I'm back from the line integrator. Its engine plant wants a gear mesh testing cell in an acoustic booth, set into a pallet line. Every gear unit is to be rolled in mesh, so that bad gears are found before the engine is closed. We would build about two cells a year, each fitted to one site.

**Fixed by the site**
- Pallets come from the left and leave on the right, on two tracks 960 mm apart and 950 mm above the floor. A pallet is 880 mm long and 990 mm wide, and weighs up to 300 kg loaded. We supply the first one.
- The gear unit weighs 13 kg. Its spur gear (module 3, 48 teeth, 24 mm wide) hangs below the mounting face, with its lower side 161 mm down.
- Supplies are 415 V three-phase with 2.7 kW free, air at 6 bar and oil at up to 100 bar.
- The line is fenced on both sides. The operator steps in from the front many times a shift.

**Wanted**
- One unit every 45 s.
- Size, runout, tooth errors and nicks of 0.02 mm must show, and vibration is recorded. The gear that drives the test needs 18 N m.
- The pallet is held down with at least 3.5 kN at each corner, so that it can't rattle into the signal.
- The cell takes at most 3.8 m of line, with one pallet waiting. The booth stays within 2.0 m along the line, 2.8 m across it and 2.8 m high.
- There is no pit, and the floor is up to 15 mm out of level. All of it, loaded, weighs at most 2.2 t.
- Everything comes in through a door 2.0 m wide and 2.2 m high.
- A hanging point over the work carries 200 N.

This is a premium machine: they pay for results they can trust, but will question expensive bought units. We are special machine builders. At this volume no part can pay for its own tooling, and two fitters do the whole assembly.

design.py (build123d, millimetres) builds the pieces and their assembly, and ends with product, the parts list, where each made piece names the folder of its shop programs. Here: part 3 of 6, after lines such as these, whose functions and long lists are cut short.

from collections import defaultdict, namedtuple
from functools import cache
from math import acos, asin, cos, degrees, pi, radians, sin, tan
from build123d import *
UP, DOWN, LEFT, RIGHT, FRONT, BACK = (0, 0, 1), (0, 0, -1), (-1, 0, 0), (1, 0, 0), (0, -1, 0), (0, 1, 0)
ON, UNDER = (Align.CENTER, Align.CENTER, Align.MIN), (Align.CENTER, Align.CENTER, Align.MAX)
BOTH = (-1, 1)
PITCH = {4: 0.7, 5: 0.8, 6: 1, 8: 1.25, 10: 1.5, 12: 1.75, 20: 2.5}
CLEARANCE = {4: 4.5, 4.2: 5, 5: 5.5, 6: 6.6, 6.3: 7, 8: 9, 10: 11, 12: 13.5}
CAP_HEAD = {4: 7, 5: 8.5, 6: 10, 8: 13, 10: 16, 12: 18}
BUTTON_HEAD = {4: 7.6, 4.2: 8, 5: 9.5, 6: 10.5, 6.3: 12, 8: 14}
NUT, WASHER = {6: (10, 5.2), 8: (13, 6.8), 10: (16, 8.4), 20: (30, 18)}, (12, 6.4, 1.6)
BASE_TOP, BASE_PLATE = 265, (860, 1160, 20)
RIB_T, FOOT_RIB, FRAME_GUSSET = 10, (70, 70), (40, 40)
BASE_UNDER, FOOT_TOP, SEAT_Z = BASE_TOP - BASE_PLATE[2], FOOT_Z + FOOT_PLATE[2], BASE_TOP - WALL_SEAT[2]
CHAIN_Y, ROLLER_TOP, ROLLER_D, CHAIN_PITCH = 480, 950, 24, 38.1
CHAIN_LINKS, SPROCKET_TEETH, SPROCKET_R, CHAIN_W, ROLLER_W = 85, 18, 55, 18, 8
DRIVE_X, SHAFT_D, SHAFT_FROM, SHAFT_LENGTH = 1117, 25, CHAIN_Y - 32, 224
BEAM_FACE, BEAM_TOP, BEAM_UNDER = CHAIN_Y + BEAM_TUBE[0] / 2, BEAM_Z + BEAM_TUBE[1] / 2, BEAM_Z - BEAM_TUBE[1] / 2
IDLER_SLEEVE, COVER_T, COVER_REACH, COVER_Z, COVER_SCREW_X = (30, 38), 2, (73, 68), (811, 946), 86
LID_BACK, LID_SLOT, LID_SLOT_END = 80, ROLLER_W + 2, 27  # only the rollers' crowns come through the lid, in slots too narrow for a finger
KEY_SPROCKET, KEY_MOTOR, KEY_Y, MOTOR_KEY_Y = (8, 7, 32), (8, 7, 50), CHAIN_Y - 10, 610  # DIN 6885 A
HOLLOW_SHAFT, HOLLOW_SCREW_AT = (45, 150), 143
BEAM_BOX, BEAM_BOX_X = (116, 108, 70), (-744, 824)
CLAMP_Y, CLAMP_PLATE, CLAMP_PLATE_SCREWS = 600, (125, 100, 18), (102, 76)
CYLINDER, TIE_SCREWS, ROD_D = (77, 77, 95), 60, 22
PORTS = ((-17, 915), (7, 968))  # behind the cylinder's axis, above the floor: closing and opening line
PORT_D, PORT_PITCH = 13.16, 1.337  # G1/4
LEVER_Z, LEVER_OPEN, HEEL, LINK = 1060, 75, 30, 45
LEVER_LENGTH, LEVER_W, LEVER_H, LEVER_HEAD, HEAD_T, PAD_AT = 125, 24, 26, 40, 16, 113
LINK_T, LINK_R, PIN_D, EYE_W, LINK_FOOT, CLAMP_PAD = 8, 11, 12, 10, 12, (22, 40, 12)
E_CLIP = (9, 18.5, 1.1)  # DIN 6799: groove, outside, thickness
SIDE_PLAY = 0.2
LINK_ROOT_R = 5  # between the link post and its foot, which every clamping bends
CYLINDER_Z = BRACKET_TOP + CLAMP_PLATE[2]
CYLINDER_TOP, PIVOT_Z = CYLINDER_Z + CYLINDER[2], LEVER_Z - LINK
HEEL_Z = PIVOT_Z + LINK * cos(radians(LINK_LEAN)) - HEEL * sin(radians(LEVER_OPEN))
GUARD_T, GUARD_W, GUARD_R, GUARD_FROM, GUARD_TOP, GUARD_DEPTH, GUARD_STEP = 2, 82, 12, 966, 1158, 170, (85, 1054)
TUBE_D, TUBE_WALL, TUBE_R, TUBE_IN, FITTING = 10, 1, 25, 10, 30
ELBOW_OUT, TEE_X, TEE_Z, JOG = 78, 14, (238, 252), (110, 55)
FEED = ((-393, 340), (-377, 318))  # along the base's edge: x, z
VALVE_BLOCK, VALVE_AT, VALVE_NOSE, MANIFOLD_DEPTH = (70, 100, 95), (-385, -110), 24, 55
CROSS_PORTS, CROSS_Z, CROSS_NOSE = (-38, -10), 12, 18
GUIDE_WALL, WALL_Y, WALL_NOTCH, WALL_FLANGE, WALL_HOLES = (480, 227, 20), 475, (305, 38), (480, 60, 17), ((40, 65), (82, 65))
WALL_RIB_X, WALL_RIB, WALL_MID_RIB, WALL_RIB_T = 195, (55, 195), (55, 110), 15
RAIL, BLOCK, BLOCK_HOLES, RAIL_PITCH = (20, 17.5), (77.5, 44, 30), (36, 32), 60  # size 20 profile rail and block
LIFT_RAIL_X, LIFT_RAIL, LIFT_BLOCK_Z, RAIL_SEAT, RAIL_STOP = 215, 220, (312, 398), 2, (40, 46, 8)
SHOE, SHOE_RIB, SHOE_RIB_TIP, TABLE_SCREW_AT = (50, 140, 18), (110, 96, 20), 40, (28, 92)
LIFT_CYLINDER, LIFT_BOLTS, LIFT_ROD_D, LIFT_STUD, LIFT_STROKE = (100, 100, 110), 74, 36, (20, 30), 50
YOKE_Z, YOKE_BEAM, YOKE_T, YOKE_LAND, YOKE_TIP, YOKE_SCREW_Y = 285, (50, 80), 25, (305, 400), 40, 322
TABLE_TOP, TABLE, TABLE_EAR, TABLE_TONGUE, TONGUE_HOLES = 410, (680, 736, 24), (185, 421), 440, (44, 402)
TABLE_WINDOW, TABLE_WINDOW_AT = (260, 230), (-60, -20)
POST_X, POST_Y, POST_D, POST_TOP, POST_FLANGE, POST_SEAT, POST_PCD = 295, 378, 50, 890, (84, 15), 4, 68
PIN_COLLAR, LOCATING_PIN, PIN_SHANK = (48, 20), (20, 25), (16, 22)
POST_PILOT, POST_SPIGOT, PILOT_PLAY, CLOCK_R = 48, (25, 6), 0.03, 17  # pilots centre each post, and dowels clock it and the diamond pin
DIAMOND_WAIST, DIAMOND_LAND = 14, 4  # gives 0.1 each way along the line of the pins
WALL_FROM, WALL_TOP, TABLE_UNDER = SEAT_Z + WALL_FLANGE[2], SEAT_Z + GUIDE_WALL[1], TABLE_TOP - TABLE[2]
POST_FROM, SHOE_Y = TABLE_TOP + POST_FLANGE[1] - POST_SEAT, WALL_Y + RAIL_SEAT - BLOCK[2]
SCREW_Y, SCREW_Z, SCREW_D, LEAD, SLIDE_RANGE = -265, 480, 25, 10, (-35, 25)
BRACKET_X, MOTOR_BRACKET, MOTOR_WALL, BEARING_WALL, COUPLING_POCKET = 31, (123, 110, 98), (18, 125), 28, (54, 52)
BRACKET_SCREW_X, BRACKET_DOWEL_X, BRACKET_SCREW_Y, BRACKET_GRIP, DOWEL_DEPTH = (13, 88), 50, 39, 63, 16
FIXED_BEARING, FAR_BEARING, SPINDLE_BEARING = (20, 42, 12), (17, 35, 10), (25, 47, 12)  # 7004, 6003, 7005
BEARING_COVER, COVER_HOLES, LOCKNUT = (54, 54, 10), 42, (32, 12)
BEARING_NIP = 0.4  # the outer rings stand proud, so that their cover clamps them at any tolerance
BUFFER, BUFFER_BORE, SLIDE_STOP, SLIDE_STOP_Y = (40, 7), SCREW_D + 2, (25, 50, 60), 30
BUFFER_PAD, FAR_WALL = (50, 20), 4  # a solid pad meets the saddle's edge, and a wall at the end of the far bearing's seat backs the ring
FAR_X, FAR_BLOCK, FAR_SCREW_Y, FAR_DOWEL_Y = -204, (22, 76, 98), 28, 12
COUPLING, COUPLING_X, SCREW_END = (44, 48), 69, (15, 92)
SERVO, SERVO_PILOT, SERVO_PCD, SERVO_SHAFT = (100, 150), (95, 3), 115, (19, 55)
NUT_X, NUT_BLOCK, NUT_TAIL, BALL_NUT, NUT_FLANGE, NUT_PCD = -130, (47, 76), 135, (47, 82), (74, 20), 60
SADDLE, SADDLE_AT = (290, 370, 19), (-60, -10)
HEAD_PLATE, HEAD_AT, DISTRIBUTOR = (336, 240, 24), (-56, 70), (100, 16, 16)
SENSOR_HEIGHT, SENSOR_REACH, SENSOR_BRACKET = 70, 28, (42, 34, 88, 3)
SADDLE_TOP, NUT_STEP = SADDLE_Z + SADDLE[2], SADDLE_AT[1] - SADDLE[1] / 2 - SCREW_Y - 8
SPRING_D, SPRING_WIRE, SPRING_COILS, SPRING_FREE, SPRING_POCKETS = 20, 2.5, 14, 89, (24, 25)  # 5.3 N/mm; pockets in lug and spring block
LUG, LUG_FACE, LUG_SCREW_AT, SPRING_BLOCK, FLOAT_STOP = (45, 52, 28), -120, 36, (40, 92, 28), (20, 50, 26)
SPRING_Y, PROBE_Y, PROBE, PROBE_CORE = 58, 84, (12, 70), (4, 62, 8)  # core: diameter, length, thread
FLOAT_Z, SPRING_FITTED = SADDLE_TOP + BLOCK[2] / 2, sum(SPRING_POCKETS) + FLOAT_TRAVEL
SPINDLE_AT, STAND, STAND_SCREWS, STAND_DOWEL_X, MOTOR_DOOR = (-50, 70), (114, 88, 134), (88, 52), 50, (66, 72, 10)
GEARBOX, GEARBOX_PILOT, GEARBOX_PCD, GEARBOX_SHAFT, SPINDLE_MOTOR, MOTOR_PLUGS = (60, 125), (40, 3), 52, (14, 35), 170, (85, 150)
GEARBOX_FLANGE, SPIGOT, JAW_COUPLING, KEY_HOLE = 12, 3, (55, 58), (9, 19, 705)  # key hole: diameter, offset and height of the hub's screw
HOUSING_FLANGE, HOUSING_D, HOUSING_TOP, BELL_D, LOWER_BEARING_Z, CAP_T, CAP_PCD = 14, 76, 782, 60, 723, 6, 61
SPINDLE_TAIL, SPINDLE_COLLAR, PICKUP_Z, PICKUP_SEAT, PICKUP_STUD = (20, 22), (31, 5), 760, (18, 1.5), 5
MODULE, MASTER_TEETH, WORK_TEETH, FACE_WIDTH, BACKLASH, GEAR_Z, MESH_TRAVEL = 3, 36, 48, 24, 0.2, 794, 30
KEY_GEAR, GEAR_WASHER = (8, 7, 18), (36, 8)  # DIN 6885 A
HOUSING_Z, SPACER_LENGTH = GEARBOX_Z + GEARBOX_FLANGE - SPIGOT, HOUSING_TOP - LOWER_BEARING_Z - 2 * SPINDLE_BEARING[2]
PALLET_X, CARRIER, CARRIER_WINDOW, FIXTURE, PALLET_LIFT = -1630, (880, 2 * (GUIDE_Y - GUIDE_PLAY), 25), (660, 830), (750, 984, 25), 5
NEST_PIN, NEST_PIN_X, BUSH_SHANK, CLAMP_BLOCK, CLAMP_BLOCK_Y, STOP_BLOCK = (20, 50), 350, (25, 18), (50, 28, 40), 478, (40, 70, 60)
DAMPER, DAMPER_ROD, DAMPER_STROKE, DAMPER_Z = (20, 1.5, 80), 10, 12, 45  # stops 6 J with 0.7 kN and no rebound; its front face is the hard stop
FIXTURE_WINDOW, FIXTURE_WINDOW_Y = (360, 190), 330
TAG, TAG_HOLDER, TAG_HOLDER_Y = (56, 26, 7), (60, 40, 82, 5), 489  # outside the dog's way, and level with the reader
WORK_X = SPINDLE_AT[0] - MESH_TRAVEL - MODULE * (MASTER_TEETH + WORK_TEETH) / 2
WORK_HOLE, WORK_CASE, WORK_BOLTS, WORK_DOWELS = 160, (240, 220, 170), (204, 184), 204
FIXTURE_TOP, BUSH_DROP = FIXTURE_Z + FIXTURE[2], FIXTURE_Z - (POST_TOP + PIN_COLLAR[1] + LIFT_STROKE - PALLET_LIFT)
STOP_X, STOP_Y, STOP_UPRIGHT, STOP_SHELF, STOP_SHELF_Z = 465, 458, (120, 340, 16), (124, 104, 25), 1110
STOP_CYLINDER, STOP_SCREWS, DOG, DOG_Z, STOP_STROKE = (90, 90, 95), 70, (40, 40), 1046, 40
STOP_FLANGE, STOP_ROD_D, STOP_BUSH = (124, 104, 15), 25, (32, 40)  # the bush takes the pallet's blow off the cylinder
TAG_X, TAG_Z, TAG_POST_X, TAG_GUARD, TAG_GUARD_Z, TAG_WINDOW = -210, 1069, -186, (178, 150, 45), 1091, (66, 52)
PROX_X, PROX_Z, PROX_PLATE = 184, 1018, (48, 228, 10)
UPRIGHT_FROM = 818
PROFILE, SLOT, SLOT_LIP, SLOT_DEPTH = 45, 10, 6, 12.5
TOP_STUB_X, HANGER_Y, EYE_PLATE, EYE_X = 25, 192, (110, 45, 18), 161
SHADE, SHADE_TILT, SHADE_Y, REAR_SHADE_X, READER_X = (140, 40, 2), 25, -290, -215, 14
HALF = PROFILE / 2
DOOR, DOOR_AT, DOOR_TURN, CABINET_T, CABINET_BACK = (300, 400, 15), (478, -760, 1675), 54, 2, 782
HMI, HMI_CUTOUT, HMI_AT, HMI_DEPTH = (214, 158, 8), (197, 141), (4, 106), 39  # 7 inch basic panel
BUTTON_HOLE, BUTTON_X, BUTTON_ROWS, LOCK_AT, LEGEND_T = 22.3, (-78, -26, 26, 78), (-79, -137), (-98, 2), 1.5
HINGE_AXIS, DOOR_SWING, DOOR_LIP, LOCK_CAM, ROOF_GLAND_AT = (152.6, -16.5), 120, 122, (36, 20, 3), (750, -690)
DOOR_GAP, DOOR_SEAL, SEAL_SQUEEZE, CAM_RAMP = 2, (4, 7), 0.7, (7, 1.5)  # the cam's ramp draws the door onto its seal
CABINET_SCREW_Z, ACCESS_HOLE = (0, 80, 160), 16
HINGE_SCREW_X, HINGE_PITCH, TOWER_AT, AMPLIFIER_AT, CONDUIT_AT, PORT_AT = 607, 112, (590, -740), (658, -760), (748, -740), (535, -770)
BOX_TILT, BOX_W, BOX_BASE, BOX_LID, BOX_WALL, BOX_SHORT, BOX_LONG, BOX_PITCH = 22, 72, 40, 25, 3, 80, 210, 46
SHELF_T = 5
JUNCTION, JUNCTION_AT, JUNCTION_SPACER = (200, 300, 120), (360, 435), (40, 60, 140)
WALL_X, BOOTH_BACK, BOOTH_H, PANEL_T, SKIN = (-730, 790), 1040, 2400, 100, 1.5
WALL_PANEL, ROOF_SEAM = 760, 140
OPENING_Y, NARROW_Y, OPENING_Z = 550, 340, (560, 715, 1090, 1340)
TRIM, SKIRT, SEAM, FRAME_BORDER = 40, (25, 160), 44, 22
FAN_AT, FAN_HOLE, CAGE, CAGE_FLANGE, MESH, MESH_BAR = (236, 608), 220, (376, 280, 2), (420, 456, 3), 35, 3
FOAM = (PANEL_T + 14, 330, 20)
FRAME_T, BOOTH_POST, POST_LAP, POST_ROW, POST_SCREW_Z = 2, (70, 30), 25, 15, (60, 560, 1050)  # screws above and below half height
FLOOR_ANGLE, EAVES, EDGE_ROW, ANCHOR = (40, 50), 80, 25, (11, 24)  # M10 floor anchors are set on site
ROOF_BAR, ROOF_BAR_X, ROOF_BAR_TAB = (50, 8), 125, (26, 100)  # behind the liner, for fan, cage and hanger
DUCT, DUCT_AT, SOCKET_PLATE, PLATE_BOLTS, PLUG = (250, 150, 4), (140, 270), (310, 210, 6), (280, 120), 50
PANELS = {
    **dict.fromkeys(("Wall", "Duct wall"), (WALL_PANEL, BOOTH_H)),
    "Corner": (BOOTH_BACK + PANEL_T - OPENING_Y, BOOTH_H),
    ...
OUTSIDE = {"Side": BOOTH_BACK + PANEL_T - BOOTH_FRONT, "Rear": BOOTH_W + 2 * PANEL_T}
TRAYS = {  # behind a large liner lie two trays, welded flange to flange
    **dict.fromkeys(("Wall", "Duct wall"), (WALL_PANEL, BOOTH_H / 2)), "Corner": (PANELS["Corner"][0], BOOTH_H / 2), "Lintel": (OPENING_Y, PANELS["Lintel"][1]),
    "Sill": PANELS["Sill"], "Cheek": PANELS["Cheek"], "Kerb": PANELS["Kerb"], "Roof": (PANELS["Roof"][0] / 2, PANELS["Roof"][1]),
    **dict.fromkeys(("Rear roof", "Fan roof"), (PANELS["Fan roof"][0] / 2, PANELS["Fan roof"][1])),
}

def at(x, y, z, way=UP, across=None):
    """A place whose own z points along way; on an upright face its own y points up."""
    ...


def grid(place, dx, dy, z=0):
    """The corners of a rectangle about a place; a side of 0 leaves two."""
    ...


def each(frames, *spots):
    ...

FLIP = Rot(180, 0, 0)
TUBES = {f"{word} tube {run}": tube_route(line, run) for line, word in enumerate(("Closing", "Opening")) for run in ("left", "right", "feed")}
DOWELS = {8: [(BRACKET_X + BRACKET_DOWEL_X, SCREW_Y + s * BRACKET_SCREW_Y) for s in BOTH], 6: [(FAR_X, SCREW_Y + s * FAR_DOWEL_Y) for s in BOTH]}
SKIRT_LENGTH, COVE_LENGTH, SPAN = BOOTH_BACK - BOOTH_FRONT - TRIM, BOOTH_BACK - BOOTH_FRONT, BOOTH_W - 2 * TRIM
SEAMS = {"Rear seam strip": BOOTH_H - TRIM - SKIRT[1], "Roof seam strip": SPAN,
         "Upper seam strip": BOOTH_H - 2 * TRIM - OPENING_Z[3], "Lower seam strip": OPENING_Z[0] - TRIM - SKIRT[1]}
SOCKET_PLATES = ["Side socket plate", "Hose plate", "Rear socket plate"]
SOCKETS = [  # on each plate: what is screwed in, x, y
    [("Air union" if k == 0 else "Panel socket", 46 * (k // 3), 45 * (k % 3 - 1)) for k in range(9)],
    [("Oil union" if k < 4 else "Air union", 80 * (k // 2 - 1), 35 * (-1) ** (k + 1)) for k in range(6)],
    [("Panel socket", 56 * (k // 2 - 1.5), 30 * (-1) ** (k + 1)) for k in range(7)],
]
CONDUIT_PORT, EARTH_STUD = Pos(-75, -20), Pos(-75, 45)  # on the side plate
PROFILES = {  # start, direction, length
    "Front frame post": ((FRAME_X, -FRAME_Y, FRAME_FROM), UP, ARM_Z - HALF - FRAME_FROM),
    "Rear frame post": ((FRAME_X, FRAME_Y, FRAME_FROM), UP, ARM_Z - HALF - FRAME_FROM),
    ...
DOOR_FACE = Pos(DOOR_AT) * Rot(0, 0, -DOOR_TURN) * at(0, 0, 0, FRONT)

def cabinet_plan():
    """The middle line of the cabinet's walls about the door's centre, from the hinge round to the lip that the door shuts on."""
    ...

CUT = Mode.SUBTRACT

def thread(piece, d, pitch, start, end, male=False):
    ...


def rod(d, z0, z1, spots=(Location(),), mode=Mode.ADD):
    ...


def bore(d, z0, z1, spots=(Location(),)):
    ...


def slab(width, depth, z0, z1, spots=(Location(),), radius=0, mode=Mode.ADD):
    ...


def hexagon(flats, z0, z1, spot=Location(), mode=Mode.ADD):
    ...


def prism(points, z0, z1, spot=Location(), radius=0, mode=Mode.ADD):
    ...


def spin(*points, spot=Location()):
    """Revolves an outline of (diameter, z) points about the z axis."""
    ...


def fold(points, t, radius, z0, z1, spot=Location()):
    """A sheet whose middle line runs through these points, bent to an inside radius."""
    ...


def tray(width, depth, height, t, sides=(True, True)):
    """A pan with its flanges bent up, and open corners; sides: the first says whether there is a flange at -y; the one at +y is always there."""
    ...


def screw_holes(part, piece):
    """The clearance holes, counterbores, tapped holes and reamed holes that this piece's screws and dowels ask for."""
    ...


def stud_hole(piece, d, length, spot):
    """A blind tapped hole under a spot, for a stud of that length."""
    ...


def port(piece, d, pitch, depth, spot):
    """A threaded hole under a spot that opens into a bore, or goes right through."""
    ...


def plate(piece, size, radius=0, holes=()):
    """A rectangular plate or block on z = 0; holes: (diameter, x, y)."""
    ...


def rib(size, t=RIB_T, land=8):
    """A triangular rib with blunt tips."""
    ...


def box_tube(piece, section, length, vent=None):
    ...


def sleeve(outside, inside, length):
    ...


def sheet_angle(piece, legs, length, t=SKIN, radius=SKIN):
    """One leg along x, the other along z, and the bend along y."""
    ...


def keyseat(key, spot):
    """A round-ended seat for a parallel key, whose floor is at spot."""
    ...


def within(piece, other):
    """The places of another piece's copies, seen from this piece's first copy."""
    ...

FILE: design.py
def make_sprocket_cover_lid():
    out, inward = (reach + COVER_T / 2 for reach in COVER_REACH)
    slots = grid(Pos(-LID_BACK, CHAIN_Y - BEAM_FACE), 0, CHAIN_W + ROLLER_W)
    with BuildPart() as part:
        slab(LID_BACK + out, inward, 0, COVER_T, [Pos((out - LID_BACK) / 2, -inward / 2)], radius=2)
        slab(2 * (LID_BACK + LID_SLOT_END), LID_SLOT, 0, COVER_T, slots, radius=2, mode=CUT)
    return part.part


# ======== Made pieces: clamps and their tubes ========


def make_clamp_plate():
    return plate("Clamp plate", CLAMP_PLATE)


def make_link_post():
    eye = PIVOT_Z - CYLINDER_TOP
    with BuildPart() as part:
        slab(CYLINDER[0], LEVER_W, 0, LINK_FOOT)
        slab(LEVER_W, LEVER_W, LINK_FOOT, eye + LEVER_W / 2)
        fillet(part.edges().filter_by(Axis.Y).sort_by_distance((0, 0, LINK_FOOT))[:2], LINK_ROOT_R)
        bore(PIN_D, -LEVER_W, LEVER_W, [at(0, 0, eye, RIGHT)])
        screw_holes(part, "Link post")
    return part.part


def lever_side():
    top, under, neck = LEVER_H / 2, LEVER_H / 2 - HEAD_T, 2 * PAD_AT - LEVER_LENGTH
    with BuildSketch(mode=Mode.PRIVATE) as side:
        Polygon((0, -top), (HEEL + 15, -top), (neck - 12, under), (LEVER_LENGTH, under), (LEVER_LENGTH, top), (0, top), align=None)
        Circle(top)
        fillet(side.vertices().sort_by_distance((neck - 12, under, 0))[0], 40)
    return side.sketch


def make_clamp_lever():
    top, neck, head = LEVER_H / 2, 2 * PAD_AT - LEVER_LENGTH, LEVER_HEAD / 2
    shank, flare = LEVER_W / 2, (LEVER_HEAD - LEVER_W) / 2
    with BuildPart() as part:
        extrude(lever_side(), head, both=True)
        bore(PIN_D, -head, head, [Pos(0, 0), Pos(HEEL, 0)])
        plan = [(-top, shank), (neck - flare, shank), (neck, head), (LEVER_LENGTH, head)]
        prism([*[(x, -y) for x, y in plan], *plan[::-1]], -top, top, at(0, 0, 0, FRONT), mode=Mode.INTERSECT)
        slab(2 * (top + 8), EYE_W + 2 * SIDE_PLAY, -top, top, [at(0, 0, 0, FRONT)], radius=4.5, mode=CUT)
        screw_holes(part, "Clamp lever")
    return part.part


def make_clamp_pad():
    return plate("Clamp pad", CLAMP_PAD)


def make_clamp_link():
    with BuildPart() as part:
        with BuildSketch():
            with Locations((LINK / 2, 0)):
                SlotCenterToCenter(LINK, 2 * LINK_R)
            with Locations((0, 0), (LINK, 0)):
                Circle(PIN_D / 2, mode=CUT)
        extrude(amount=LINK_T)
    return part.part


def make_guard_hood():
    return sheet_angle("Guard hood", (GUARD_DEPTH, GUARD_TOP - GUARD_FROM), GUARD_W, GUARD_T, GUARD_R)


def make_guard_side():
    step, low, foot = GUARD_STEP[0], GUARD_STEP[1] - GUARD_TOP, CYLINDER_TOP - GUARD_TOP
    with BuildPart() as part:
        with BuildSketch() as outline:
            Polygon((0, foot), (step, foot), (step, low - 15), (step + 15, low), (GUARD_DEPTH, low), (GUARD_DEPTH, 0), (0, 0), align=None)
            fillet(outline.vertices().sort_by_distance((0, 0, 0))[0], GUARD_R + GUARD_T)
        extrude(amount=GUARD_T)
    return part.part


def oil_tube(piece):
    route = [Vector(p) - Vector(TUBES[piece][0]) for p in TUBES[piece]]
    with BuildPart() as part:
        with BuildLine() as path:
            FilletPolyline(*route, radius=TUBE_R)
        with BuildSketch(Plane(route[0], z_dir=route[1])):
            Circle(TUBE_D / 2)
            Circle(TUBE_D / 2 - TUBE_WALL, mode=CUT)
        sweep(path=path.line)
    return part.part


def make_closing_tube_left():
    return oil_tube("Closing tube left")


def make_closing_tube_right():
    return oil_tube("Closing tube right")


def make_closing_tube_feed():
    return oil_tube("Closing tube feed")


def make_opening_tube_left():
    return oil_tube("Opening tube left")


def make_opening_tube_right():
    return oil_tube("Opening tube right")


def make_opening_tube_feed():
    return oil_tube("Opening tube feed")


# ======== Made pieces: lift ========


def make_guide_wall(spare=0):
    """spare: the stock on its sole, which is milled with the rail seats after welding."""
    (width, height, t), (notch, deep), shoulder = GUIDE_WALL, WALL_NOTCH, LIFT_RAIL_X - RAIL[0] / 2
    with BuildPart() as part:
        slab(width, height + spare, 0, t, [Pos(0, (height - spare) / 2)])
        slab(notch, 2 * deep, 0, t, [Pos(-8, height)], radius=8, mode=CUT)
        if not spare:
            slab(width - 2 * shoulder, 3 * height, 0, RAIL_SEAT, grid(Location(), width, 0), mode=CUT)
            bore(8, 0, t, [Pos(*hole) for hole in WALL_HOLES])
            screw_holes(part, "Guide wall")
    return part.part


def make_wall_flange():
    return plate("Wall flange", WALL_FLANGE, 3)


def make_wall_rib():
    return rib(WALL_RIB, WALL_RIB_T, 12)


def make_wall_middle_rib():
    return rib(WALL_MID_RIB, WALL_RIB_T, 12)


def make_guide_shoe():
    return plate("Guide shoe", SHOE, 3)


def make_shoe_rib(spare=0):
    """spare: the stock on the edge that the table lies on, which is milled square to the shoe after welding."""
    reach, high, t = SHOE_RIB
    with BuildPart() as part:
        prism([(0, -spare), (reach, -spare), (reach, SHOE_RIB_TIP), (t, high), (0, high)], 0, t)
        if not spare:
            screw_holes(part, "Shoe rib")
    return part.part


def make_rail_stop():
    return plate("Rail stop", RAIL_STOP, 3)


def make_yoke_beam():
    with BuildPart() as part:
        slab(2 * POST_X - YOKE_T, YOKE_BEAM[0], 0, YOKE_BEAM[1])
        stud_hole("Yoke beam", *LIFT_STUD, FLIP)
    return part.part

def make_yoke_side(spare=0):
    """spare: the stock on its two lands, which are milled level after welding."""
    (land, end), high = YOKE_LAND, TABLE_UNDER - YOKE_Z
    half = [(YOKE_BEAM[0] + 10, 0), (end, high - YOKE_TIP), (end, high + spare), (land, high + spare), (land, high), (land - 20, high - 5)]
    half = list(dict.fromkeys(half))
    with BuildPart() as part:
        prism([*half, *[(-y, z) for y, z in half[::-1]]], 0, YOKE_T)
        if not spare:
            screw_holes(part, "Yoke side")
    return part.part


def make_lift_table():
    x, y, t = TABLE[0] / 2, TABLE[1] / 2, TABLE[2]
    quarter = [(x, TABLE_EAR[1]), TABLE_EAR, (TABLE_EAR[0] - 30, y), (70, y), (30, TABLE_TONGUE)]
    half = [*quarter, *[(-a, b) for a, b in quarter[::-1]]]
    with BuildPart() as part:
        prism([*half, *[(-a, -b) for a, b in half]], 0, t, radius=8)
        slab(*TABLE_WINDOW, 0, t, [Pos(*TABLE_WINDOW_AT)], radius=30, mode=CUT)
        bore(POST_SPIGOT[0], 0, t, grid(Location(), 2 * POST_X, 2 * POST_Y))
        bore(CLEARANCE[12], 0, t, grid(Location(), TONGUE_HOLES[0], 2 * TONGUE_HOLES[1]))  # for lifting
        for d, spots in DOWELS.items():
            bore(d, 0, t, [Pos(*p) for p in spots])
        screw_holes(part, "Lift table")
    return part.part


def make_post_flange():
    (d, t), spigot, deep = POST_FLANGE, POST_SPIGOT[0] - PILOT_PLAY, POST_SPIGOT[1]
    with BuildPart() as part:
        spin((0, -deep), (spigot - 1, -deep), (spigot, 0.5 - deep), (spigot, 0), (d - 2, 0), (d, 1), (d, t - 1), (d - 2, t),
             (POST_PILOT + 1, t), (POST_PILOT, t - 0.5), (POST_PILOT, t - POST_SEAT), (0, t - POST_SEAT))
        screw_holes(part, "Post flange")
    return part.part


def make_post():
    length, pilot = POST_TOP - POST_FROM, POST_PILOT - PILOT_PLAY
    with BuildPart() as part:
        spin((0, 0), (pilot - 2, 0), (pilot, 1), (pilot, POST_SEAT + 1), (POST_D, POST_SEAT + 2), (POST_D, length - 1), (POST_D - 2, length), (0, length))
        bore(PIN_SHANK[0], length - PIN_SHANK[1] - 4, length)
        screw_holes(part, "Post")
    return part.part


def post_insert(pin):
    """A hardened rest with a shank that is pressed into the post, and a locating pin (20 g6) if it has one."""
    (collar, high), (d, length), shank = PIN_COLLAR, LOCATING_PIN, PIN_SHANK[0] + 0.03
    top = [(d - 0.02, high), (d - 0.02, high + length - 6), (d - 7, high + length), (0, high + length)] if pin else [(0, high)]
    with BuildPart() as part:
        spin((0, -PIN_SHANK[1]), (shank - 2, -PIN_SHANK[1]), (shank, 2 - PIN_SHANK[1]), (shank, 0), (collar, 0), (collar, high - 1), (collar - 2, high), *top)
    return part.part


def make_rest_pad():
    return post_insert(False)


def make_locating_pin():
    return post_insert(True)


def diamond(d=LOCATING_PIN[0], waist=DIAMOND_WAIST, land=DIAMOND_LAND):
    """The rhombus that leaves two narrow lands on a pin, square to the line of the pins."""
    tall = (d ** 2 - land ** 2) ** 0.5 / 2 * waist / (waist - land)
    return [(waist / 2, 0), (0, tall), (-waist / 2, 0), (0, -tall)]


def make_diamond_pin():
    with BuildPart() as part:
        add(post_insert(True))
        with BuildSketch(Plane.XY.offset(PIN_COLLAR[1] + 1)) as relief:
            Circle(PIN_COLLAR[0] / 2)
            Polygon(*diamond(), align=None, mode=CUT)
        extrude(relief.sketch, LOCATING_PIN[1], mode=CUT)
        screw_holes(part, "Diamond pin")
    return part.part


# ======== Made pieces: screw slide and test spindle ========


def make_saddle():
    return plate("Saddle", SADDLE, 5)


def make_head_plate():
    return plate("Head plate", HEAD_PLATE, 5)


def make_float_lug():
    with BuildPart() as part:
        slab(*LUG[:2], 0, LUG[2])
        bore(SPRING_D + 1, SPRING_FITTED - SPRING_POCKETS[0], SPRING_FITTED, within("Float lug", "Float spring"))
        stud_hole("Float lug", PROBE_CORE[0], PROBE_CORE[2], within("Float lug", "Probe core")[0])
        screw_holes(part, "Float lug")
    return part.part


def make_spring_block():
    with BuildPart() as part:
        slab(*SPRING_BLOCK[:2], 0, SPRING_BLOCK[2])
        bore(SPRING_D + 1, 0, SPRING_POCKETS[1], within("Spring block", "Float spring"))
        port("Spring block", PROBE[0], 1, SPRING_BLOCK[0], within("Spring block", "Probe")[0] * FLIP)
        screw_holes(part, "Spring block")
    return part.part


def make_float_stop():
    return plate("Float stop", FLOAT_STOP)


def make_limit_flag():
    return plate("Limit flag", FLOAT_STOP)


def make_float_spring():
    return sleeve(SPRING_D, SPRING_D - 2 * SPRING_WIRE, SPRING_FITTED)


def make_motor_bracket():
    (length, width, height), (wall, wall_h), high = MOTOR_BRACKET, MOTOR_WALL, SCREW_Z - TABLE_TOP
    axis, pocket = [at(0, 0, high, RIGHT)], length - wall - BEARING_WALL - 1
    with BuildPart() as part:
        slab(length, width, 0, height, [Pos(length / 2, 0)])
        slab(wall, width, height, wall_h, [Pos(length - wall / 2, 0)])
        slab(pocket, COUPLING_POCKET[0], height - COUPLING_POCKET[1], height, [Pos(BEARING_WALL + pocket / 2, 0)], radius=11, mode=CUT)
        bore(FIXED_BEARING[1], 0, 2 * FIXED_BEARING[2] - BEARING_NIP, axis)
        bore(LOCKNUT[0] + 3, 0, BEARING_WALL + 1, axis)
        bore(COUPLING[0] + 2, length - wall - 8, length, axis)
        bore(SERVO_PILOT[0] + 0.04, length - SERVO_PILOT[1] - 1, length, axis)  # IEC flange 100, pilot 95 h7
        dowels = grid(Pos(BRACKET_DOWEL_X, 0), 0, 2 * BRACKET_SCREW_Y)
        bore(8, 0, DOWEL_DEPTH, dowels)
        bore(10, DOWEL_DEPTH, height, dowels)  # for a drift
        screw_holes(part, "Motor bracket")
    return part.part


def make_far_bearing_block():
    half, axis = FAR_BLOCK[0] / 2, [at(0, 0, SCREW_Z - TABLE_TOP, RIGHT)]
    with BuildPart() as part:
        slab(*FAR_BLOCK[:2], 0, FAR_BLOCK[2])
        bore(FAR_BEARING[1] + 0.01, -half, half - FAR_WALL, axis)
        bore(BUFFER_BORE, -half, half, axis)
        bore(6, 0, DOWEL_DEPTH, grid(Location(), 0, 2 * FAR_DOWEL_Y))
        screw_holes(part, "Far bearing block")
    return part.part


def make_slide_stop():
    return plate("Slide stop", SLIDE_STOP)


def make_nut_block():
    (t, size), step, tail = NUT_BLOCK, NUT_STEP, SADDLE_TOP - SCREW_Z
    r = size / 2
    with BuildPart() as part:
        prism([(-r, -r), (step, -r), (step, tail), (NUT_TAIL, tail), (NUT_TAIL, r), (8 - r, r), (-r, r - 8)], 0, t)
        bore(BALL_NUT[0] + 0.05, 0, t)
        screw_holes(part, "Nut block")
    return part.part


def make_bearing_cover():
    return plate("Bearing cover", BEARING_COVER, 2, [(SCREW_D + 6, 0, 0)])


def make_sensor_bracket():
    width, foot, high, t = SENSOR_BRACKET
    with BuildPart() as part:
        add(sheet_angle("Sensor bracket", (foot, high), width, t, t))
        bore(12.5, 0, t, [at(0, 0, SENSOR_HEIGHT, RIGHT)])
    return part.part


def make_spindle_stand():
    (outside, inside, length), seat, (width, high, radius) = STAND, STAND[2] - SPIGOT - 2, MOTOR_DOOR
    with BuildPart() as part:
        spin((inside - 2, 0), (outside, 0), (outside, length), (inside + 1, length), (inside, length - 0.5), (inside, seat), (inside - 2, seat))
        slab(width, 2 * high, 0, outside, [at(0, 0, 0, BACK)], radius=radius, mode=CUT)
        screw_holes(part, "Spindle stand")
    return part.part


def make_gearbox_flange():
    spigot, t, pilot, deep = STAND[1] - 2 * PILOT_PLAY, GEARBOX_FLANGE, GEARBOX_PILOT[0] + 0.04, GEARBOX_PILOT[1] + 1
    with BuildPart() as part:
        spin((pilot + 1, 0), (spigot - 1, 0), (spigot, 0.5), (spigot, SPIGOT), (STAND[0], SPIGOT), (STAND[0], t - SPIGOT), (spigot, t - SPIGOT), (spigot, t - 0.5),
             (spigot - 1, t), (GEARBOX_SHAFT[0] + 10, t), (GEARBOX_SHAFT[0] + 10, deep), (pilot, deep), (pilot, 0.5))
        screw_holes(part, "Gearbox flange")
    return part.part


KEY_HOLE_AT = at(HOUSING_D / 2, KEY_HOLE[1], KEY_HOLE[2] - HOUSING_Z, RIGHT)


def make_spindle_housing():
    seat, floor, top = SPINDLE_BEARING[1], LOWER_BEARING_Z - HOUSING_Z, HOUSING_TOP - HOUSING_Z - BEARING_NIP
    pickup = within("Spindle housing", "Accelerometer")[0]
    with BuildPart() as part:
        spin((STAND[1] + 1, 0), (STAND[0], 0), (STAND[0], HOUSING_FLANGE), (HOUSING_D, HOUSING_FLANGE), (HOUSING_D, top), (seat + 1, top), (seat, top - 0.5),
             (seat, floor), (seat - 7, floor), (seat - 7, floor - 5), (BELL_D, floor - 5), (BELL_D, SPIGOT + 0.5), (STAND[1], SPIGOT + 0.5), (STAND[1], 0.5))
        bore(KEY_HOLE[0], -HOUSING_D / 2, 0, [KEY_HOLE_AT])
        bore(PICKUP_SEAT[0], 0, PICKUP_SEAT[1], [pickup])
        stud_hole("Spindle housing", 6, PICKUP_STUD, pickup)
        screw_holes(part, "Spindle housing")
    return part.part


def make_spindle():
    d, (collar, thick), tail, top = SPINDLE_BEARING[0], SPINDLE_COLLAR, SPINDLE_TAIL[0], GEAR_Z + FACE_WIDTH - 1 - LOWER_BEARING_Z
    end = -thick - SPINDLE_TAIL[1]
    with BuildPart() as part:
        spin((0, end), (tail - 1, end), (tail, end + 0.5), (tail, -thick), (collar, -thick), (collar, 0), (d, 0), (d, top - 1), (d - 2, top), (0, top))
        keyseat(KEY_GEAR, within("Spindle", "Gear key")[0])
        screw_holes(part, "Spindle")
    return part.part


def make_inner_spacer():
    return sleeve(SPINDLE_COLLAR[0], SPINDLE_BEARING[0] + 0.3, SPACER_LENGTH)


def make_outer_spacer():
    return sleeve(SPINDLE_BEARING[1] - 0.3, SPINDLE_BEARING[1] - 7, SPACER_LENGTH)


def make_gear_spacer():
    return sleeve(SPINDLE_COLLAR[0], SPINDLE_BEARING[0] + 0.3, GEAR_Z - HOUSING_TOP)


def make_spindle_cap():
    with BuildPart() as part:
        add(sleeve(HOUSING_D, SPINDLE_COLLAR[0] + 3, CAP_T))
        screw_holes(part, "Spindle cap")
    return part.part


def make_gear_washer():
    return sleeve(GEAR_WASHER[0], CLEARANCE[8], GEAR_WASHER[1])


# ======== Made pieces: pallet, stop and sensor posts ========


def make_pallet_carrier():
    with BuildPart() as part:
        slab(*CARRIER[:2], 0, CARRIER[2], radius=10)
        slab(*CARRIER_WINDOW, 0, CARRIER[2], radius=20, mode=CUT)
        bore(NEST_PIN[0] - 0.04, 0, CARRIER[2], grid(Location(), 2 * NEST_PIN_X, 0))  # an undersize dowel reamer
        screw_holes(part, "Pallet carrier")
    return part.part


def make_fixture_plate():
    t = FIXTURE[2]
    with BuildPart() as part:
        slab(*FIXTURE[:2], 0, t, radius=10)
        slab(*FIXTURE_WINDOW, 0, t, grid(Location(), 0, 2 * FIXTURE_WINDOW_Y), radius=30, mode=CUT)
        bore(WORK_HOLE, 0, t, [Pos(WORK_X, SPINDLE_AT[1])])
        bore(NEST_PIN[0] + 0.4, 0, t, grid(Location(), 2 * NEST_PIN_X, 0))
        bore(BUSH_SHANK[0], 0, t, grid(Location(), 2 * POST_X, 2 * POST_Y))
        screw_holes(part, "Fixture plate")
    return part.part


def make_pallet_bush():
    hole, shank, length = LOCATING_PIN[0] + 0.02, BUSH_SHANK[0] + 0.03, BUSH_SHANK[1]
    with BuildPart() as part:
        spin((hole + 4, -BUSH_DROP), (POST_D - 2, -BUSH_DROP), (POST_D, 1 - BUSH_DROP), (POST_D, 0), (shank, 0), (shank, length - 1), (shank - 1, length), (hole, length), (hole, 2 - BUSH_DROP))
    return part.part


def make_clamp_block():
    return plate("Clamp block", CLAMP_BLOCK)


def make_stop_block():
    with BuildPart() as part:
        add(plate("Stop block", STOP_BLOCK))
        port("Stop block", *DAMPER[:2], STOP_BLOCK[0], at(STOP_BLOCK[0] / 2, 0, DAMPER_Z, RIGHT))
    return part.part


def make_tag_holder():
    width, foot, high, t = TAG_HOLDER
    return sheet_angle("Tag holder", (foot, high), width, t, t)


def make_stop_upright():
    return plate("Stop upright", STOP_UPRIGHT, 5)


def make_stop_shelf():
    nipple = within("Stop shelf", "Oil nipple")[0]
    with BuildPart() as part:
        add(plate("Stop shelf", STOP_SHELF, holes=[(STOP_BUSH[0], 0, 0)]))
        port("Stop shelf", 6, PITCH[6], 8, nipple)
        bore(5, -STOP_SHELF[0] / 2, 0, [nipple])
    return part.part


def make_stop_flange():
    return plate("Stop flange", STOP_FLANGE, 3, [(STOP_ROD_D + 3, 0, 0)])


def make_stop_dog():
    d, high = DOG
    with BuildPart() as part:
        spin((0, 0), (d - 4, 0), (d, 2), (d, high - 1), (d - 2, high), (0, high))
        screw_holes(part, "Stop dog")
    return part.part


def make_tag_reader_post():
    stem = TAG_Z - UPRIGHT_FROM
    with BuildPart() as part:
        slab(TAG_WINDOW[0] + 44, TAG_WINDOW[1] + 28, 0, RIB_T, radius=4)
        slab(40, stem - 30, 0, RIB_T, [Pos(TAG_POST_X - TAG_X, -(stem + 30) / 2)])
        slab(*TAG_WINDOW, 0, RIB_T, radius=3, mode=CUT)
        screw_holes(part, "Tag reader post")
    return part.part


def make_tag_reader_guard():
    with BuildPart() as part:
        tray(*TAG_GUARD, SKIN, sides=(False, True))
        slab(*TAG_WINDOW, 0, SKIN, [Pos(0, TAG_Z - TAG_GUARD_Z)], radius=3, mode=CUT)
    return part.part


def make_pallet_sensor_plate():
    y = PROX_Z - UPRIGHT_FROM - PROX_PLATE[1] / 2
    thread("Pallet sensor plate", 18, 1, (0, y, PROX_PLATE[2]), (0, y, 0))
    return plate("Pallet sensor plate", PROX_PLATE, 4, [(18, 0, y)])


# ======== Made pieces: arm and frame ========

SLOT_OUTLINE = [(SLOT / 2, 0), (SLOT / 2, SLOT_LIP), (SLOT, SLOT_LIP), (SLOT, SLOT_LIP + 2.5), (6, SLOT_DEPTH)]  # half width, depth


@cache
def profile_section(cells):
    """The slotted section, one or two squares wide."""
    centres = [(k - (cells - 1) / 2) * PROFILE for k in range(cells)]
    slot = [*[(-x, y) for x, y in SLOT_OUTLINE[::-1]], *SLOT_OUTLINE][::-1]
    mouths = [Location((x, s * HALF), 90 + 90 * s) for x in centres for s in BOTH] + [Location((s * cells * HALF, 0), 90 * s) for s in BOTH]
    with BuildSketch(mode=Mode.PRIVATE) as section:
        RectangleRounded(cells * PROFILE, PROFILE, 3)
        with Locations(*mouths):
            Polygon(*slot[5:], *slot[:5], align=None, mode=CUT)
        with Locations(*[(x, 0) for x in centres]):
            Circle(SLOT / 2, mode=CUT)
        with GridLocations(cells * PROFILE - 12.5, PROFILE - 12.5, 2, 2):
            RectangleRounded(7, 7, 1.5, mode=CUT)
        if cells == 2:
            RectangleRounded(19, PROFILE - 6, 2, mode=CUT)
    return section.sketch


def profile(piece, cells=1):
    with BuildPart() as part:
        extrude(profile_section(cells), PROFILES[piece][2], dir=UP)
    return part.part


def make_front_frame_post():
    return profile("Front frame post")


def make_rear_frame_post():
    return profile("Rear frame post")


def make_side_beam():
    return profile("Side beam")


def make_arm_beam():
    return profile("Arm beam", 2)


def make_arm_upright():
    return profile("Arm upright")


def make_crossbar():
    return profile("Crossbar")


def make_crossbar_stub():
    return profile("Crossbar stub")


def make_top_stub():
    return profile("Top stub")


def make_hanger():
    return profile("Hanger")


def shade(piece, way):
    length, leg, t = SHADE
    ends = sorted((-12 * way, (length - 12) * way))
    with BuildPart() as part:
        fold([(-12, t / 2), (leg - 12 - t / 2, t / 2), (leg - 12 - t / 2, leg)], t, t, *ends, at(0, 0, 0, RIGHT))
        screw_holes(part, piece)
    return part.part


def make_shade():
    return shade("Shade", 1)


def make_rear_shade():
    return shade("Rear shade", -1)


def make_reader_plate():
    with BuildPart() as part:
        slab(32, 128, 0, 8, [Pos(0, 32)], radius=3)
        bore(CLEARANCE[6], 0, 8, grid(Pos(0, 84), 14, 0))
        screw_holes(part, "Reader plate")
    return part.part


def make_eye_plate():
    thread("Eye plate", 12, PITCH[12], (0, 0, EYE_PLATE[2]), (0, 0, 0))
    return plate("Eye plate", EYE_PLATE, holes=[(12, 0, 0)])


# ======== Made pieces: cabinet and box shelves ========


def make_cabinet_shell():
    with BuildPart() as part:
        fold(cabinet_plan(), CABINET_T, CABINET_T, 0, DOOR[1] - 2 * CABINET_T)
        bore(ACCESS_HOLE, -CABINET_T, 0, within("Cabinet shell", "Access plug"))
        screw_holes(part, "Cabinet shell")
    return part.part


def cabinet_lid(piece, holes):
    """Floor or roof; the door's seal shuts on its front edge."""
    near, *back, far = map(Vector, cabinet_plan()[:-1])
    out = Vector(*tuple(Plane(DOOR_FACE).z_dir)[:2])
    with BuildPart() as part:
        prism([near + Vector(3 / out.X, 0), *back, far + out * CABINET_T / 2], 0, CABINET_T, radius=CABINET_T)
        for d, (x, y) in holes:
            bore(d, 0, CABINET_T, [Pos(x - DOOR_AT[0], y - DOOR_AT[1])])
        screw_holes(part, piece)
    return part.part


def make_cabinet_floor():
    return cabinet_lid("Cabinet floor", [(40.5, CONDUIT_AT), (BUTTON_HOLE, PORT_AT)])


def make_cabinet_roof():
    return cabinet_lid("Cabinet roof", [(BUTTON_HOLE, TOWER_AT), (16.3, ROOF_GLAND_AT)])


def make_cabinet_door():
    with BuildPart() as part:
        tray(*DOOR[:2], DOOR[2] - DOOR_GAP, SKIN)
        slab(*HMI_CUTOUT, 0, SKIN, [Pos(-HMI_AT[0], HMI_AT[1])], mode=CUT)
        bore(BUTTON_HOLE, 0, SKIN, [Pos(-x, y) for x, y in (LOCK_AT, *[(x, y) for x in BUTTON_X for y in BUTTON_ROWS])])  # IEC 60947-5-1, D22
    return part.part


def shelf(piece, width, depth, t=SHELF_T):
    c, s = cos(radians(BOX_TILT)), sin(radians(BOX_TILT))
    line = [(t / 2 * s - reach * c, -t / 2 * c - reach * s) for reach in (t / 2 * (1 + s) / c, depth + 10)]
    with BuildPart() as part:
        fold([(-t / 2, 32), *line], t, t, -width / 2, width / 2, at(0, 0, 0, RIGHT))
        screw_holes(part, piece)
    return part.part


def make_start_box_shelf():
    return shelf("Start box shelf", BOX_SHORT - 4, BOX_W)


def make_main_box_shelf():
    return shelf("Main box shelf", BOX_LONG - 4, BOX_W)


def make_side_box_shelf():
    return shelf("Side box shelf", BOX_W - 4, BOX_LONG)


def make_box_spacer():
    return plate("Box spacer", JUNCTION_SPACER)


# ======== Made pieces: booth ========


def panel_holes(part, piece, duct=-2 * DUCT[2]):
    """duct."""
    if piece.startswith("Fan roof"):
        bore(FAN_HOLE, -PANEL_T, 0, within(piece, "Extractor fan"))
    if piece.startswith("Duct wall"):
        slab(DUCT[0] + duct, DUCT[1] + duct, -SKIN, PANEL_T, within(piece, "Duct sleeve")[:1], radius=DUCT[2], mode=CUT)
    screw_holes(part, piece)


def panel_tray(kind):
    with BuildPart() as part:
        tray(*TRAYS[kind], PANEL_T - SKIN, SKIN)
        panel_holes(part, f"{kind} tray")
    return part.part


def make_wall_tray():
    return panel_tray("Wall")


def make_duct_wall_tray():
    return panel_tray("Duct wall")


def make_corner_tray():
    return panel_tray("Corner")


def make_lintel_tray():
    return panel_tray("Lintel")


def make_sill_tray():
    return panel_tray("Sill")


def make_cheek_tray():
    return panel_tray("Cheek")


def make_kerb_tray():
    return panel_tray("Kerb")


def make_roof_tray():
    return panel_tray("Roof")


def make_rear_roof_tray():
    return panel_tray("Rear roof")


def make_fan_roof_tray():
    return panel_tray("Fan roof")


def make_duct_sleeve():
    return box_tube("Duct sleeve", DUCT, PANEL_T - 2 * SKIN)


def socket_plate(k, *holes):
    piece, t = SOCKET_PLATES[k], SOCKET_PLATE[2]
    with BuildPart() as part:
        add(plate(piece, SOCKET_PLATE, 6, holes))
        for _, x, y in SOCKETS[k]:
            port(piece, 22, 1.5, t, Pos(x, y, t))
    return part.part


def make_side_socket_plate():
    return socket_plate(0, (40.5, *tuple(CONDUIT_PORT.position)[:2]))


def make_hose_plate():
    return socket_plate(1)


def make_rear_socket_plate():
    return socket_plate(2)


def make_booth_post():
    return sheet_angle("Booth post", BOOTH_POST, BOOTH_H - 2 * FLOOR_ANGLE[1], FRAME_T, FRAME_T)


def floor_angle(wall):
    with BuildPart() as part:
        add(sheet_angle(f"{wall} floor angle", FLOOR_ANGLE, OUTSIDE[wall], FRAME_T, FRAME_T))
        bore(ANCHOR[0], 0, FRAME_T, [Pos(ANCHOR[1], OUTSIDE[wall] * k / 8) for k in (-3, -1, 1, 3)])
    return part.part


def make_side_floor_angle():
    return floor_angle("Side")


def make_rear_floor_angle():
    return floor_angle("Rear")


def make_side_eaves_strip():
    return plate("Side eaves strip", (OUTSIDE["Side"], EAVES, FRAME_T))


def make_rear_eaves_strip():
    return plate("Rear eaves strip", (OUTSIDE["Rear"], EAVES, FRAME_T))


def make_roof_bar():
    (width, t), (reach, along), length = ROOF_BAR, ROOF_BAR_TAB, PANELS["Fan roof"][1] - 2 * SKIN
    fan_off = ROOF_SEAM + PANELS["Fan roof"][1] / 2 - FAN_AT[1]
    with BuildPart() as part:
        with BuildSketch():
            Rectangle(width, length)
            with Locations((-(width + reach) / 2, (along - length) / 2)):
                Rectangle(reach, along)
            with Locations((ROOF_BAR_X, 0)):
                SlotCenterToCenter(2 * fan_off, FAN_HOLE + 2, rotation=90, mode=CUT)
        extrude(amount=t)
        screw_holes(part, "Roof bar")
    return part.part


def seam_strip(piece):
    return plate(piece, (SEAM, SEAMS[piece], SKIN))


def make_rear_seam_strip():
    return seam_strip("Rear seam strip")


def make_roof_seam_strip():
    return seam_strip("Roof seam strip")


def make_upper_seam_strip():
    return seam_strip("Upper seam strip")


def make_lower_seam_strip():
    return seam_strip("Lower seam strip")


def opening_frame(piece, high):
    cheek = OPENING_Y - NARROW_Y
    with BuildPart() as part:
        slab(2 * (OPENING_Y + FRAME_BORDER), high + TRIM, 0, SKIN, [Pos(0, (TRIM - high) / 2)])
        slab(2 * NARROW_Y, high, 0, SKIN, [Pos(0, -high / 2)], mode=CUT)
        slab(cheek - 2 * FRAME_BORDER, high - 2 * FRAME_BORDER, 0, SKIN, grid(Pos(0, -high / 2), OPENING_Y + NARROW_Y, 0), radius=2, mode=CUT)
        screw_holes(part, piece)
    return part.part


def make_upper_opening_frame():
    return opening_frame("Upper opening frame", OPENING_Z[3] - OPENING_Z[2])


def make_lower_opening_frame():
    return opening_frame("Lower opening frame", OPENING_Z[1] - OPENING_Z[0])


def make_side_skirt():
    return sheet_angle("Side skirt", SKIRT, SKIRT_LENGTH)


def make_rear_skirt():
    return sheet_angle("Rear skirt", SKIRT, SPAN)


def make_side_cove():
    return sheet_angle("Side cove", (TRIM, TRIM), COVE_LENGTH)


def make_rear_cove():
    return sheet_angle("Rear cove", (TRIM, TRIM), SPAN)


def make_corner_angle():
    return sheet_angle("Corner angle", (TRIM, TRIM), BOOTH_H - TRIM)


def make_foam_block():
    return plate("Foam block", FOAM)


def make_cage_flange():
    with BuildPart() as part:
        slab(*CAGE_FLANGE[:2], 0, CAGE_FLANGE[2], radius=4)
        slab(CAGE[0] - 30, CAGE[0] - 30, 0, CAGE_FLANGE[2], radius=4, mode=CUT)
        screw_holes(part, "Cage flange")
    return part.part


def grille(size, centre, mesh_at, rows):
    with BuildPart() as part:
        with BuildSketch():
            with Locations(centre):
                Rectangle(*size)
            with Locations(mesh_at), GridLocations(MESH, MESH, 9, rows):
                Rectangle(MESH - MESH_BAR, MESH - MESH_BAR, mode=CUT)
        extrude(amount=CAGE[2])
    return part.part


def make_cage_side():
    return grille((CAGE[0] - CAGE[2], CAGE[1]), (0, CAGE[1] / 2), (0, CAGE[1] - 32 - 2 * MESH), 4)


def make_cage_bottom():
    return grille((CAGE[0], CAGE[0]), (0, 0), (0, 0), 9)


# ======== Bought parts, drawn simply to their catalogue sizes ========


@cache
def make_screw(standard):
    kind, size = standard.split()
    d, length = (float(v) for v in size.lstrip("M").split("x"))
    tip = [(0, -length), (d - 1.2, -length), (d, 0.6 - length)]
    with BuildPart() as part:
        if kind == "ISO4762":
            spin(*tip, (d, 0), (CAP_HEAD[d], 0), (CAP_HEAD[d], 0.9 * d), (CAP_HEAD[d] - 0.18 * d, d), (0, d))
            hexagon(0.8 * d, 0.45 * d, d, mode=CUT)
        elif kind == "ISO4017":
            spin(*tip, (d, 0), (0, 0))
            hexagon(NUT[d][0], 0, 0.66 * d)
        elif kind == "ISO10642":
            spin(*tip, (d, -0.62 * d), (2.24 * d, 0), (0, 0))
            hexagon(0.65 * d, -0.4 * d, 0, mode=CUT)
        elif kind == "ISO4026":
            spin(*tip, (d, 0), (0, 0))
            hexagon(d / 2, -d / 2, 0, mode=CUT)
        elif kind == "ISO7380":
            spin(*tip, (d, 0), (BUTTON_HEAD[d], 0), (BUTTON_HEAD[d], 0.1 * d), (0.8 * BUTTON_HEAD[d], 0.35 * d), (0.9 * d, 0.55 * d), (0, 0.55 * d))
            hexagon(0.6 * d, 0.2 * d, d, mode=CUT)
        else:
            spin((0, -length), (0.2 * d, -length), (d, 0.8 * d - length), (d, 0), (BUTTON_HEAD[d], 0), (BUTTON_HEAD[d], 0.48 * d), (0.65 * BUTTON_HEAD[d], 0.83 * d), (0, 0.83 * d))
    return part.part


def nut(piece, d, pitch, flats, height):
    with BuildPart() as part:
        hexagon(flats, 0, height)
        bore(d, 0, height)
    thread(piece, d, pitch, (0, 0, 0), (0, 0, height))
    return part.part


def make_nut(d):
    return nut("", d, PITCH[d], *NUT[d])


def make_dowel(d, length):
    with BuildPart() as part:
        spin((0, 0), (0.8 * d, 0), (d, 0.1 * d), (d, length - 0.1 * d), (0.8 * d, length), (0, length))
    return part.part


def make_washer():
    return sleeve(*WASHER)


def make_key(size):
    with BuildPart() as part:
        with BuildSketch():
            SlotOverall(size[2], size[0])
        extrude(amount=size[1])
    return part.part


def make_bearing_ring(size, inner):
    d, outside, width = size
    parting = d + 0.32 * (outside - d)
    return sleeve(parting, d, width) if inner else sleeve(outside, parting + 0.5, width)


def make_levelling_foot():
    with BuildPart() as part:
        spin((0, 0), (80, 0), (80, 8), (36, 20), (20, 24), (20, FOOT_TOP + 40), (0, FOOT_TOP + 40))
        hexagon(17, FOOT_TOP + 40, FOOT_TOP + 55)
        bore(ANCHOR[0], 0, 20, [Pos(0, -30)])
    thread("Levelling foot", 20, PITCH[20], (0, 0, 30), (0, 0, FOOT_TOP + 40), male=True)
    return part.part


def make_roller_chain():
    """The side plates are one band, and most pins and all bushes are left out"""
    span = CHAIN_LINKS * CHAIN_PITCH
    straight = [Pos(-k * CHAIN_PITCH, s * SPROCKET_R) for k in range(CHAIN_LINKS + 1) for s in BOTH]
    wraps = [Pos(x, 0) * Rot(0, 0, turn - 90 + 36 * k) * Pos(SPROCKET_R, 0) for x, turn in ((0, 0), (-span, 180)) for k in range(1, 5)]
    with BuildPart() as part:
        with BuildSketch(Plane.XY.offset(6), Plane.XY.offset(-9)):
            with Locations((-span / 2, 0)):
                SlotCenterToCenter(span, 2 * SPROCKET_R + 12)
                SlotCenterToCenter(span, 2 * SPROCKET_R - 12, mode=CUT)
        extrude(amount=3)
        with Locations(*each(straight + wraps, Pos(0, 0, CHAIN_W / 2), Pos(0, 0, -CHAIN_W / 2 - ROLLER_W))):
            Cylinder(ROLLER_D / 2, ROLLER_W, align=ON)
        rod(7, -6, 6, straight[4:-4:5])
    return part.part


def hub_bore(d, key, z0, z1, spot=Location()):
    """A bore with its keyway toward the spot's x."""
    reach = d / 2 + key[1] / 2 - 0.2
    bore(d, z0, z1)
    slab(reach, key[0], z0, z1, [spot * Pos(reach / 2, 0)], mode=CUT)


def sprocket_rim():
    with BuildSketch() as teeth:
        Circle(SPROCKET_R + 5)
        with PolarLocations(SPROCKET_R + 2, SPROCKET_TEETH):
            Circle(7.5, mode=CUT)
    extrude(teeth.sketch, 5.5, both=True)
    rod(2 * SPROCKET_R - 12, -8.8, 8.8)

def make_sprocket():
    with BuildPart() as part:
        sprocket_rim()
        rod(50, 0, CHAIN_Y - SHAFT_FROM)
        hub_bore(SHAFT_D, KEY_SPROCKET, -9, CHAIN_Y - SHAFT_FROM, Rot(0, 0, 90))
        screw_holes(part, "Sprocket")
    return part.part


def make_idler_sprocket():
    with BuildPart() as part:
        sprocket_rim()
        bore(IDLER_SLEEVE[0] + 0.5, -9, 9)
    return part.part


def make_idler_sleeve():
    with BuildPart() as part:
        rod(IDLER_SLEEVE[0], BEAM_FACE - CHAIN_Y - IDLER_SLEEVE[1], BEAM_FACE - CHAIN_Y)
        screw_holes(part, "Idler sleeve")
    return part.part


def make_gearmotor():
    with BuildPart() as part:
        slab(110, 110, 0, 20, radius=12)
        slab(130, 140, 20, 135, radius=18)
        motor = at(0, -70, 85, FRONT)
        spin((0, 0), (100, 0), (100, 25), (136, 25), (136, 200), (142, 200), (142, 255), (120, 270), (0, 270), spot=motor)
        slab(40, 80, 70, 160, [motor * Pos(80, 0)], radius=6)
        bore(HOLLOW_SHAFT[0] + 0.5, 0, 135)
        screw_holes(part, "Gearmotor")
    return part.part


def make_gearmotor_output():
    with BuildPart() as part:
        rod(HOLLOW_SHAFT[0], 2, HOLLOW_SHAFT[1])
        hub_bore(SHAFT_D + 0.02, KEY_MOTOR, 0, HOLLOW_SHAFT[1], Rot(0, 0, -270))
        screw_holes(part, "Gearmotor output")
    return part.part


def make_sensor_box():
    with BuildPart() as part:
        slab(*BEAM_BOX[:2], 0, BEAM_BOX[2], radius=5)
        slab(BEAM_BOX[0] + 32, 24, 0, 4, radius=4)
        slab(BEAM_BOX[0] - 6, BEAM_BOX[1] - 6, 3, BEAM_BOX[2] - 3, radius=3, mode=CUT)
        rod(16, 0, 10, [at(0, -BEAM_BOX[1] / 2, 35, FRONT)])  # trunk socket
        screw_holes(part, "Sensor box")
    return part.part


def compact_body(size):
    """The square barrel of a compact cylinder, with its switch grooves."""
    width, _, height = size
    slab(width, width, 0, height, radius=5)
    for turn in (0, 180, 270):
        slab(4, 8, 0, height, [Rot(0, 0, turn) * Pos(4 * s, width / 2) for s in BOTH], mode=CUT)
        slab(1.5, 2, 0, height, [Rot(0, 0, turn) * Pos(s * (width / 2 - 17), width / 2) for s in BOTH], mode=CUT)


def make_clamp_cylinder():
    with BuildPart() as part:
        compact_body(CYLINDER)
        bore(ROD_D + 0.1, 12, CYLINDER[2])
        for back, z in PORTS:
            port("Clamp cylinder", PORT_D, PORT_PITCH, 13, at(-CYLINDER[0] / 2, back, z - CYLINDER_Z, LEFT))
        screw_holes(part, "Clamp cylinder")
    return part.part


def make_clamp_rod():
    with BuildPart() as part:
        rod(ROD_D, CYLINDER_Z + 12 - HEEL_Z, -16)
        slab(EYE_W, ROD_D - 3, -16, 0)
        rod(ROD_D - 3, -EYE_W / 2, EYE_W / 2, [at(0, 0, 0, RIGHT)])
        bore(PIN_D, -EYE_W, EYE_W, [at(0, 0, 0, RIGHT)])
    return part.part


def make_clevis_pin(grip):
    d, groove, (neck, _, t) = PIN_D - 0.04, -grip - SIDE_PLAY, E_CLIP
    with BuildPart() as part:
        spin((0, groove - 3.5), (d - 1, groove - 3.5), (d, groove - 3), (d, groove - t - 0.05), (neck, groove - t - 0.05), (neck, groove), (d, groove),
             (d, 0), (PIN_D + 4, 0), (PIN_D + 4, 2), (PIN_D + 3, 2.5), (0, 2.5))
    return part.part


def make_e_clip():
    groove, outside, t = E_CLIP
    with BuildPart() as part:
        add(sleeve(outside, groove, t))
        slab(groove - 1.2, outside, 0, t, [Pos(0, -outside / 2)], mode=CUT)
    return part.part


def tube_socket(spot):
    """One leg of a cutting ring fitting (ISO 8434-1, 10 L), from its middle outward."""
    rod(13, 0, FITTING - 14, [spot])
    hexagon(17, FITTING - 14, FITTING, spot)
    bore(TUBE_D, FITTING - TUBE_IN, FITTING, [spot])


def make_elbow(piece):
    reach = ELBOW_OUT - CYLINDER[0] / 2
    leg = at(0, 0, reach, FRONT)
    with BuildPart() as part:
        rod(PORT_D, -10, reach)
        hexagon(17, 0, 7, Rot(0, 0, 0))
        hexagon(17, 12, 26)
        slab(15, 15, reach - 8, reach + 8, radius=3)
        tube_socket(leg)
        bore(7, -10, reach + 3)
        bore(7, 0, FITTING, [leg])
    thread(piece, PORT_D, PORT_PITCH, (0, 0, 0), (0, 0, -10), male=True)
    return part.part


def make_tee():
    legs = [at(0, 0, 0, way) for way in (LEFT, RIGHT, UP)]
    with BuildPart() as part:
        slab(18, 15, -8, 8, radius=3)
        for leg in legs:
            tube_socket(leg)
        bore(7, -FITTING, FITTING, legs[:1])
        bore(6, 0, FITTING, legs[2:])
    return part.part


def oil_block(depth):
    """A block on its foot, with the two feed tubes' sockets in front and the two cross hoses' unions on its inner side."""
    width, front, height = VALVE_BLOCK[0], -VALVE_BLOCK[1] / 2, VALVE_BLOCK[2]
    slab(width, depth, 0, height, [Pos(0, front + depth / 2)])
    slab(width, VALVE_BLOCK[1] + 24, 0, 12, [Pos(0, 12)])
    for x, z in FEED:
        tube_socket(at(x - VALVE_AT[0], front + FITTING - VALVE_NOSE, z - BASE_TOP, FRONT))
    for y in CROSS_PORTS:
        hexagon(17, 0, CROSS_NOSE, at(width / 2, y, CROSS_Z, RIGHT))


def make_valve_block():
    _, depth, height = VALVE_BLOCK
    with BuildPart() as part:
        oil_block(depth)
        slab(46, depth - 10, height, height + 48, radius=4)
        rod(32, -depth + 20, depth - 20, [at(0, 0, height + 26, BACK)])
        screw_holes(part, "Valve block")
    return part.part


def make_manifold():
    with BuildPart() as part:
        oil_block(MANIFOLD_DEPTH)
        screw_holes(part, "Manifold")
    return part.part


def rail_outline(play=0):
    x, high = RAIL[0] / 2 + play, RAIL[1] + play
    side = [(x, 0), (x, 7), (x - 2.5, 9), (x - 2.5, 11), (x, 13), (x, high)]
    return [*side, *[(-a, b) for a, b in side[::-1]]]


def make_profile_rail(piece, length):
    with BuildPart() as part:
        prism(rail_outline(), -length / 2, length / 2, at(0, 0, 0, RIGHT))
        screw_holes(part, piece)
    return part.part
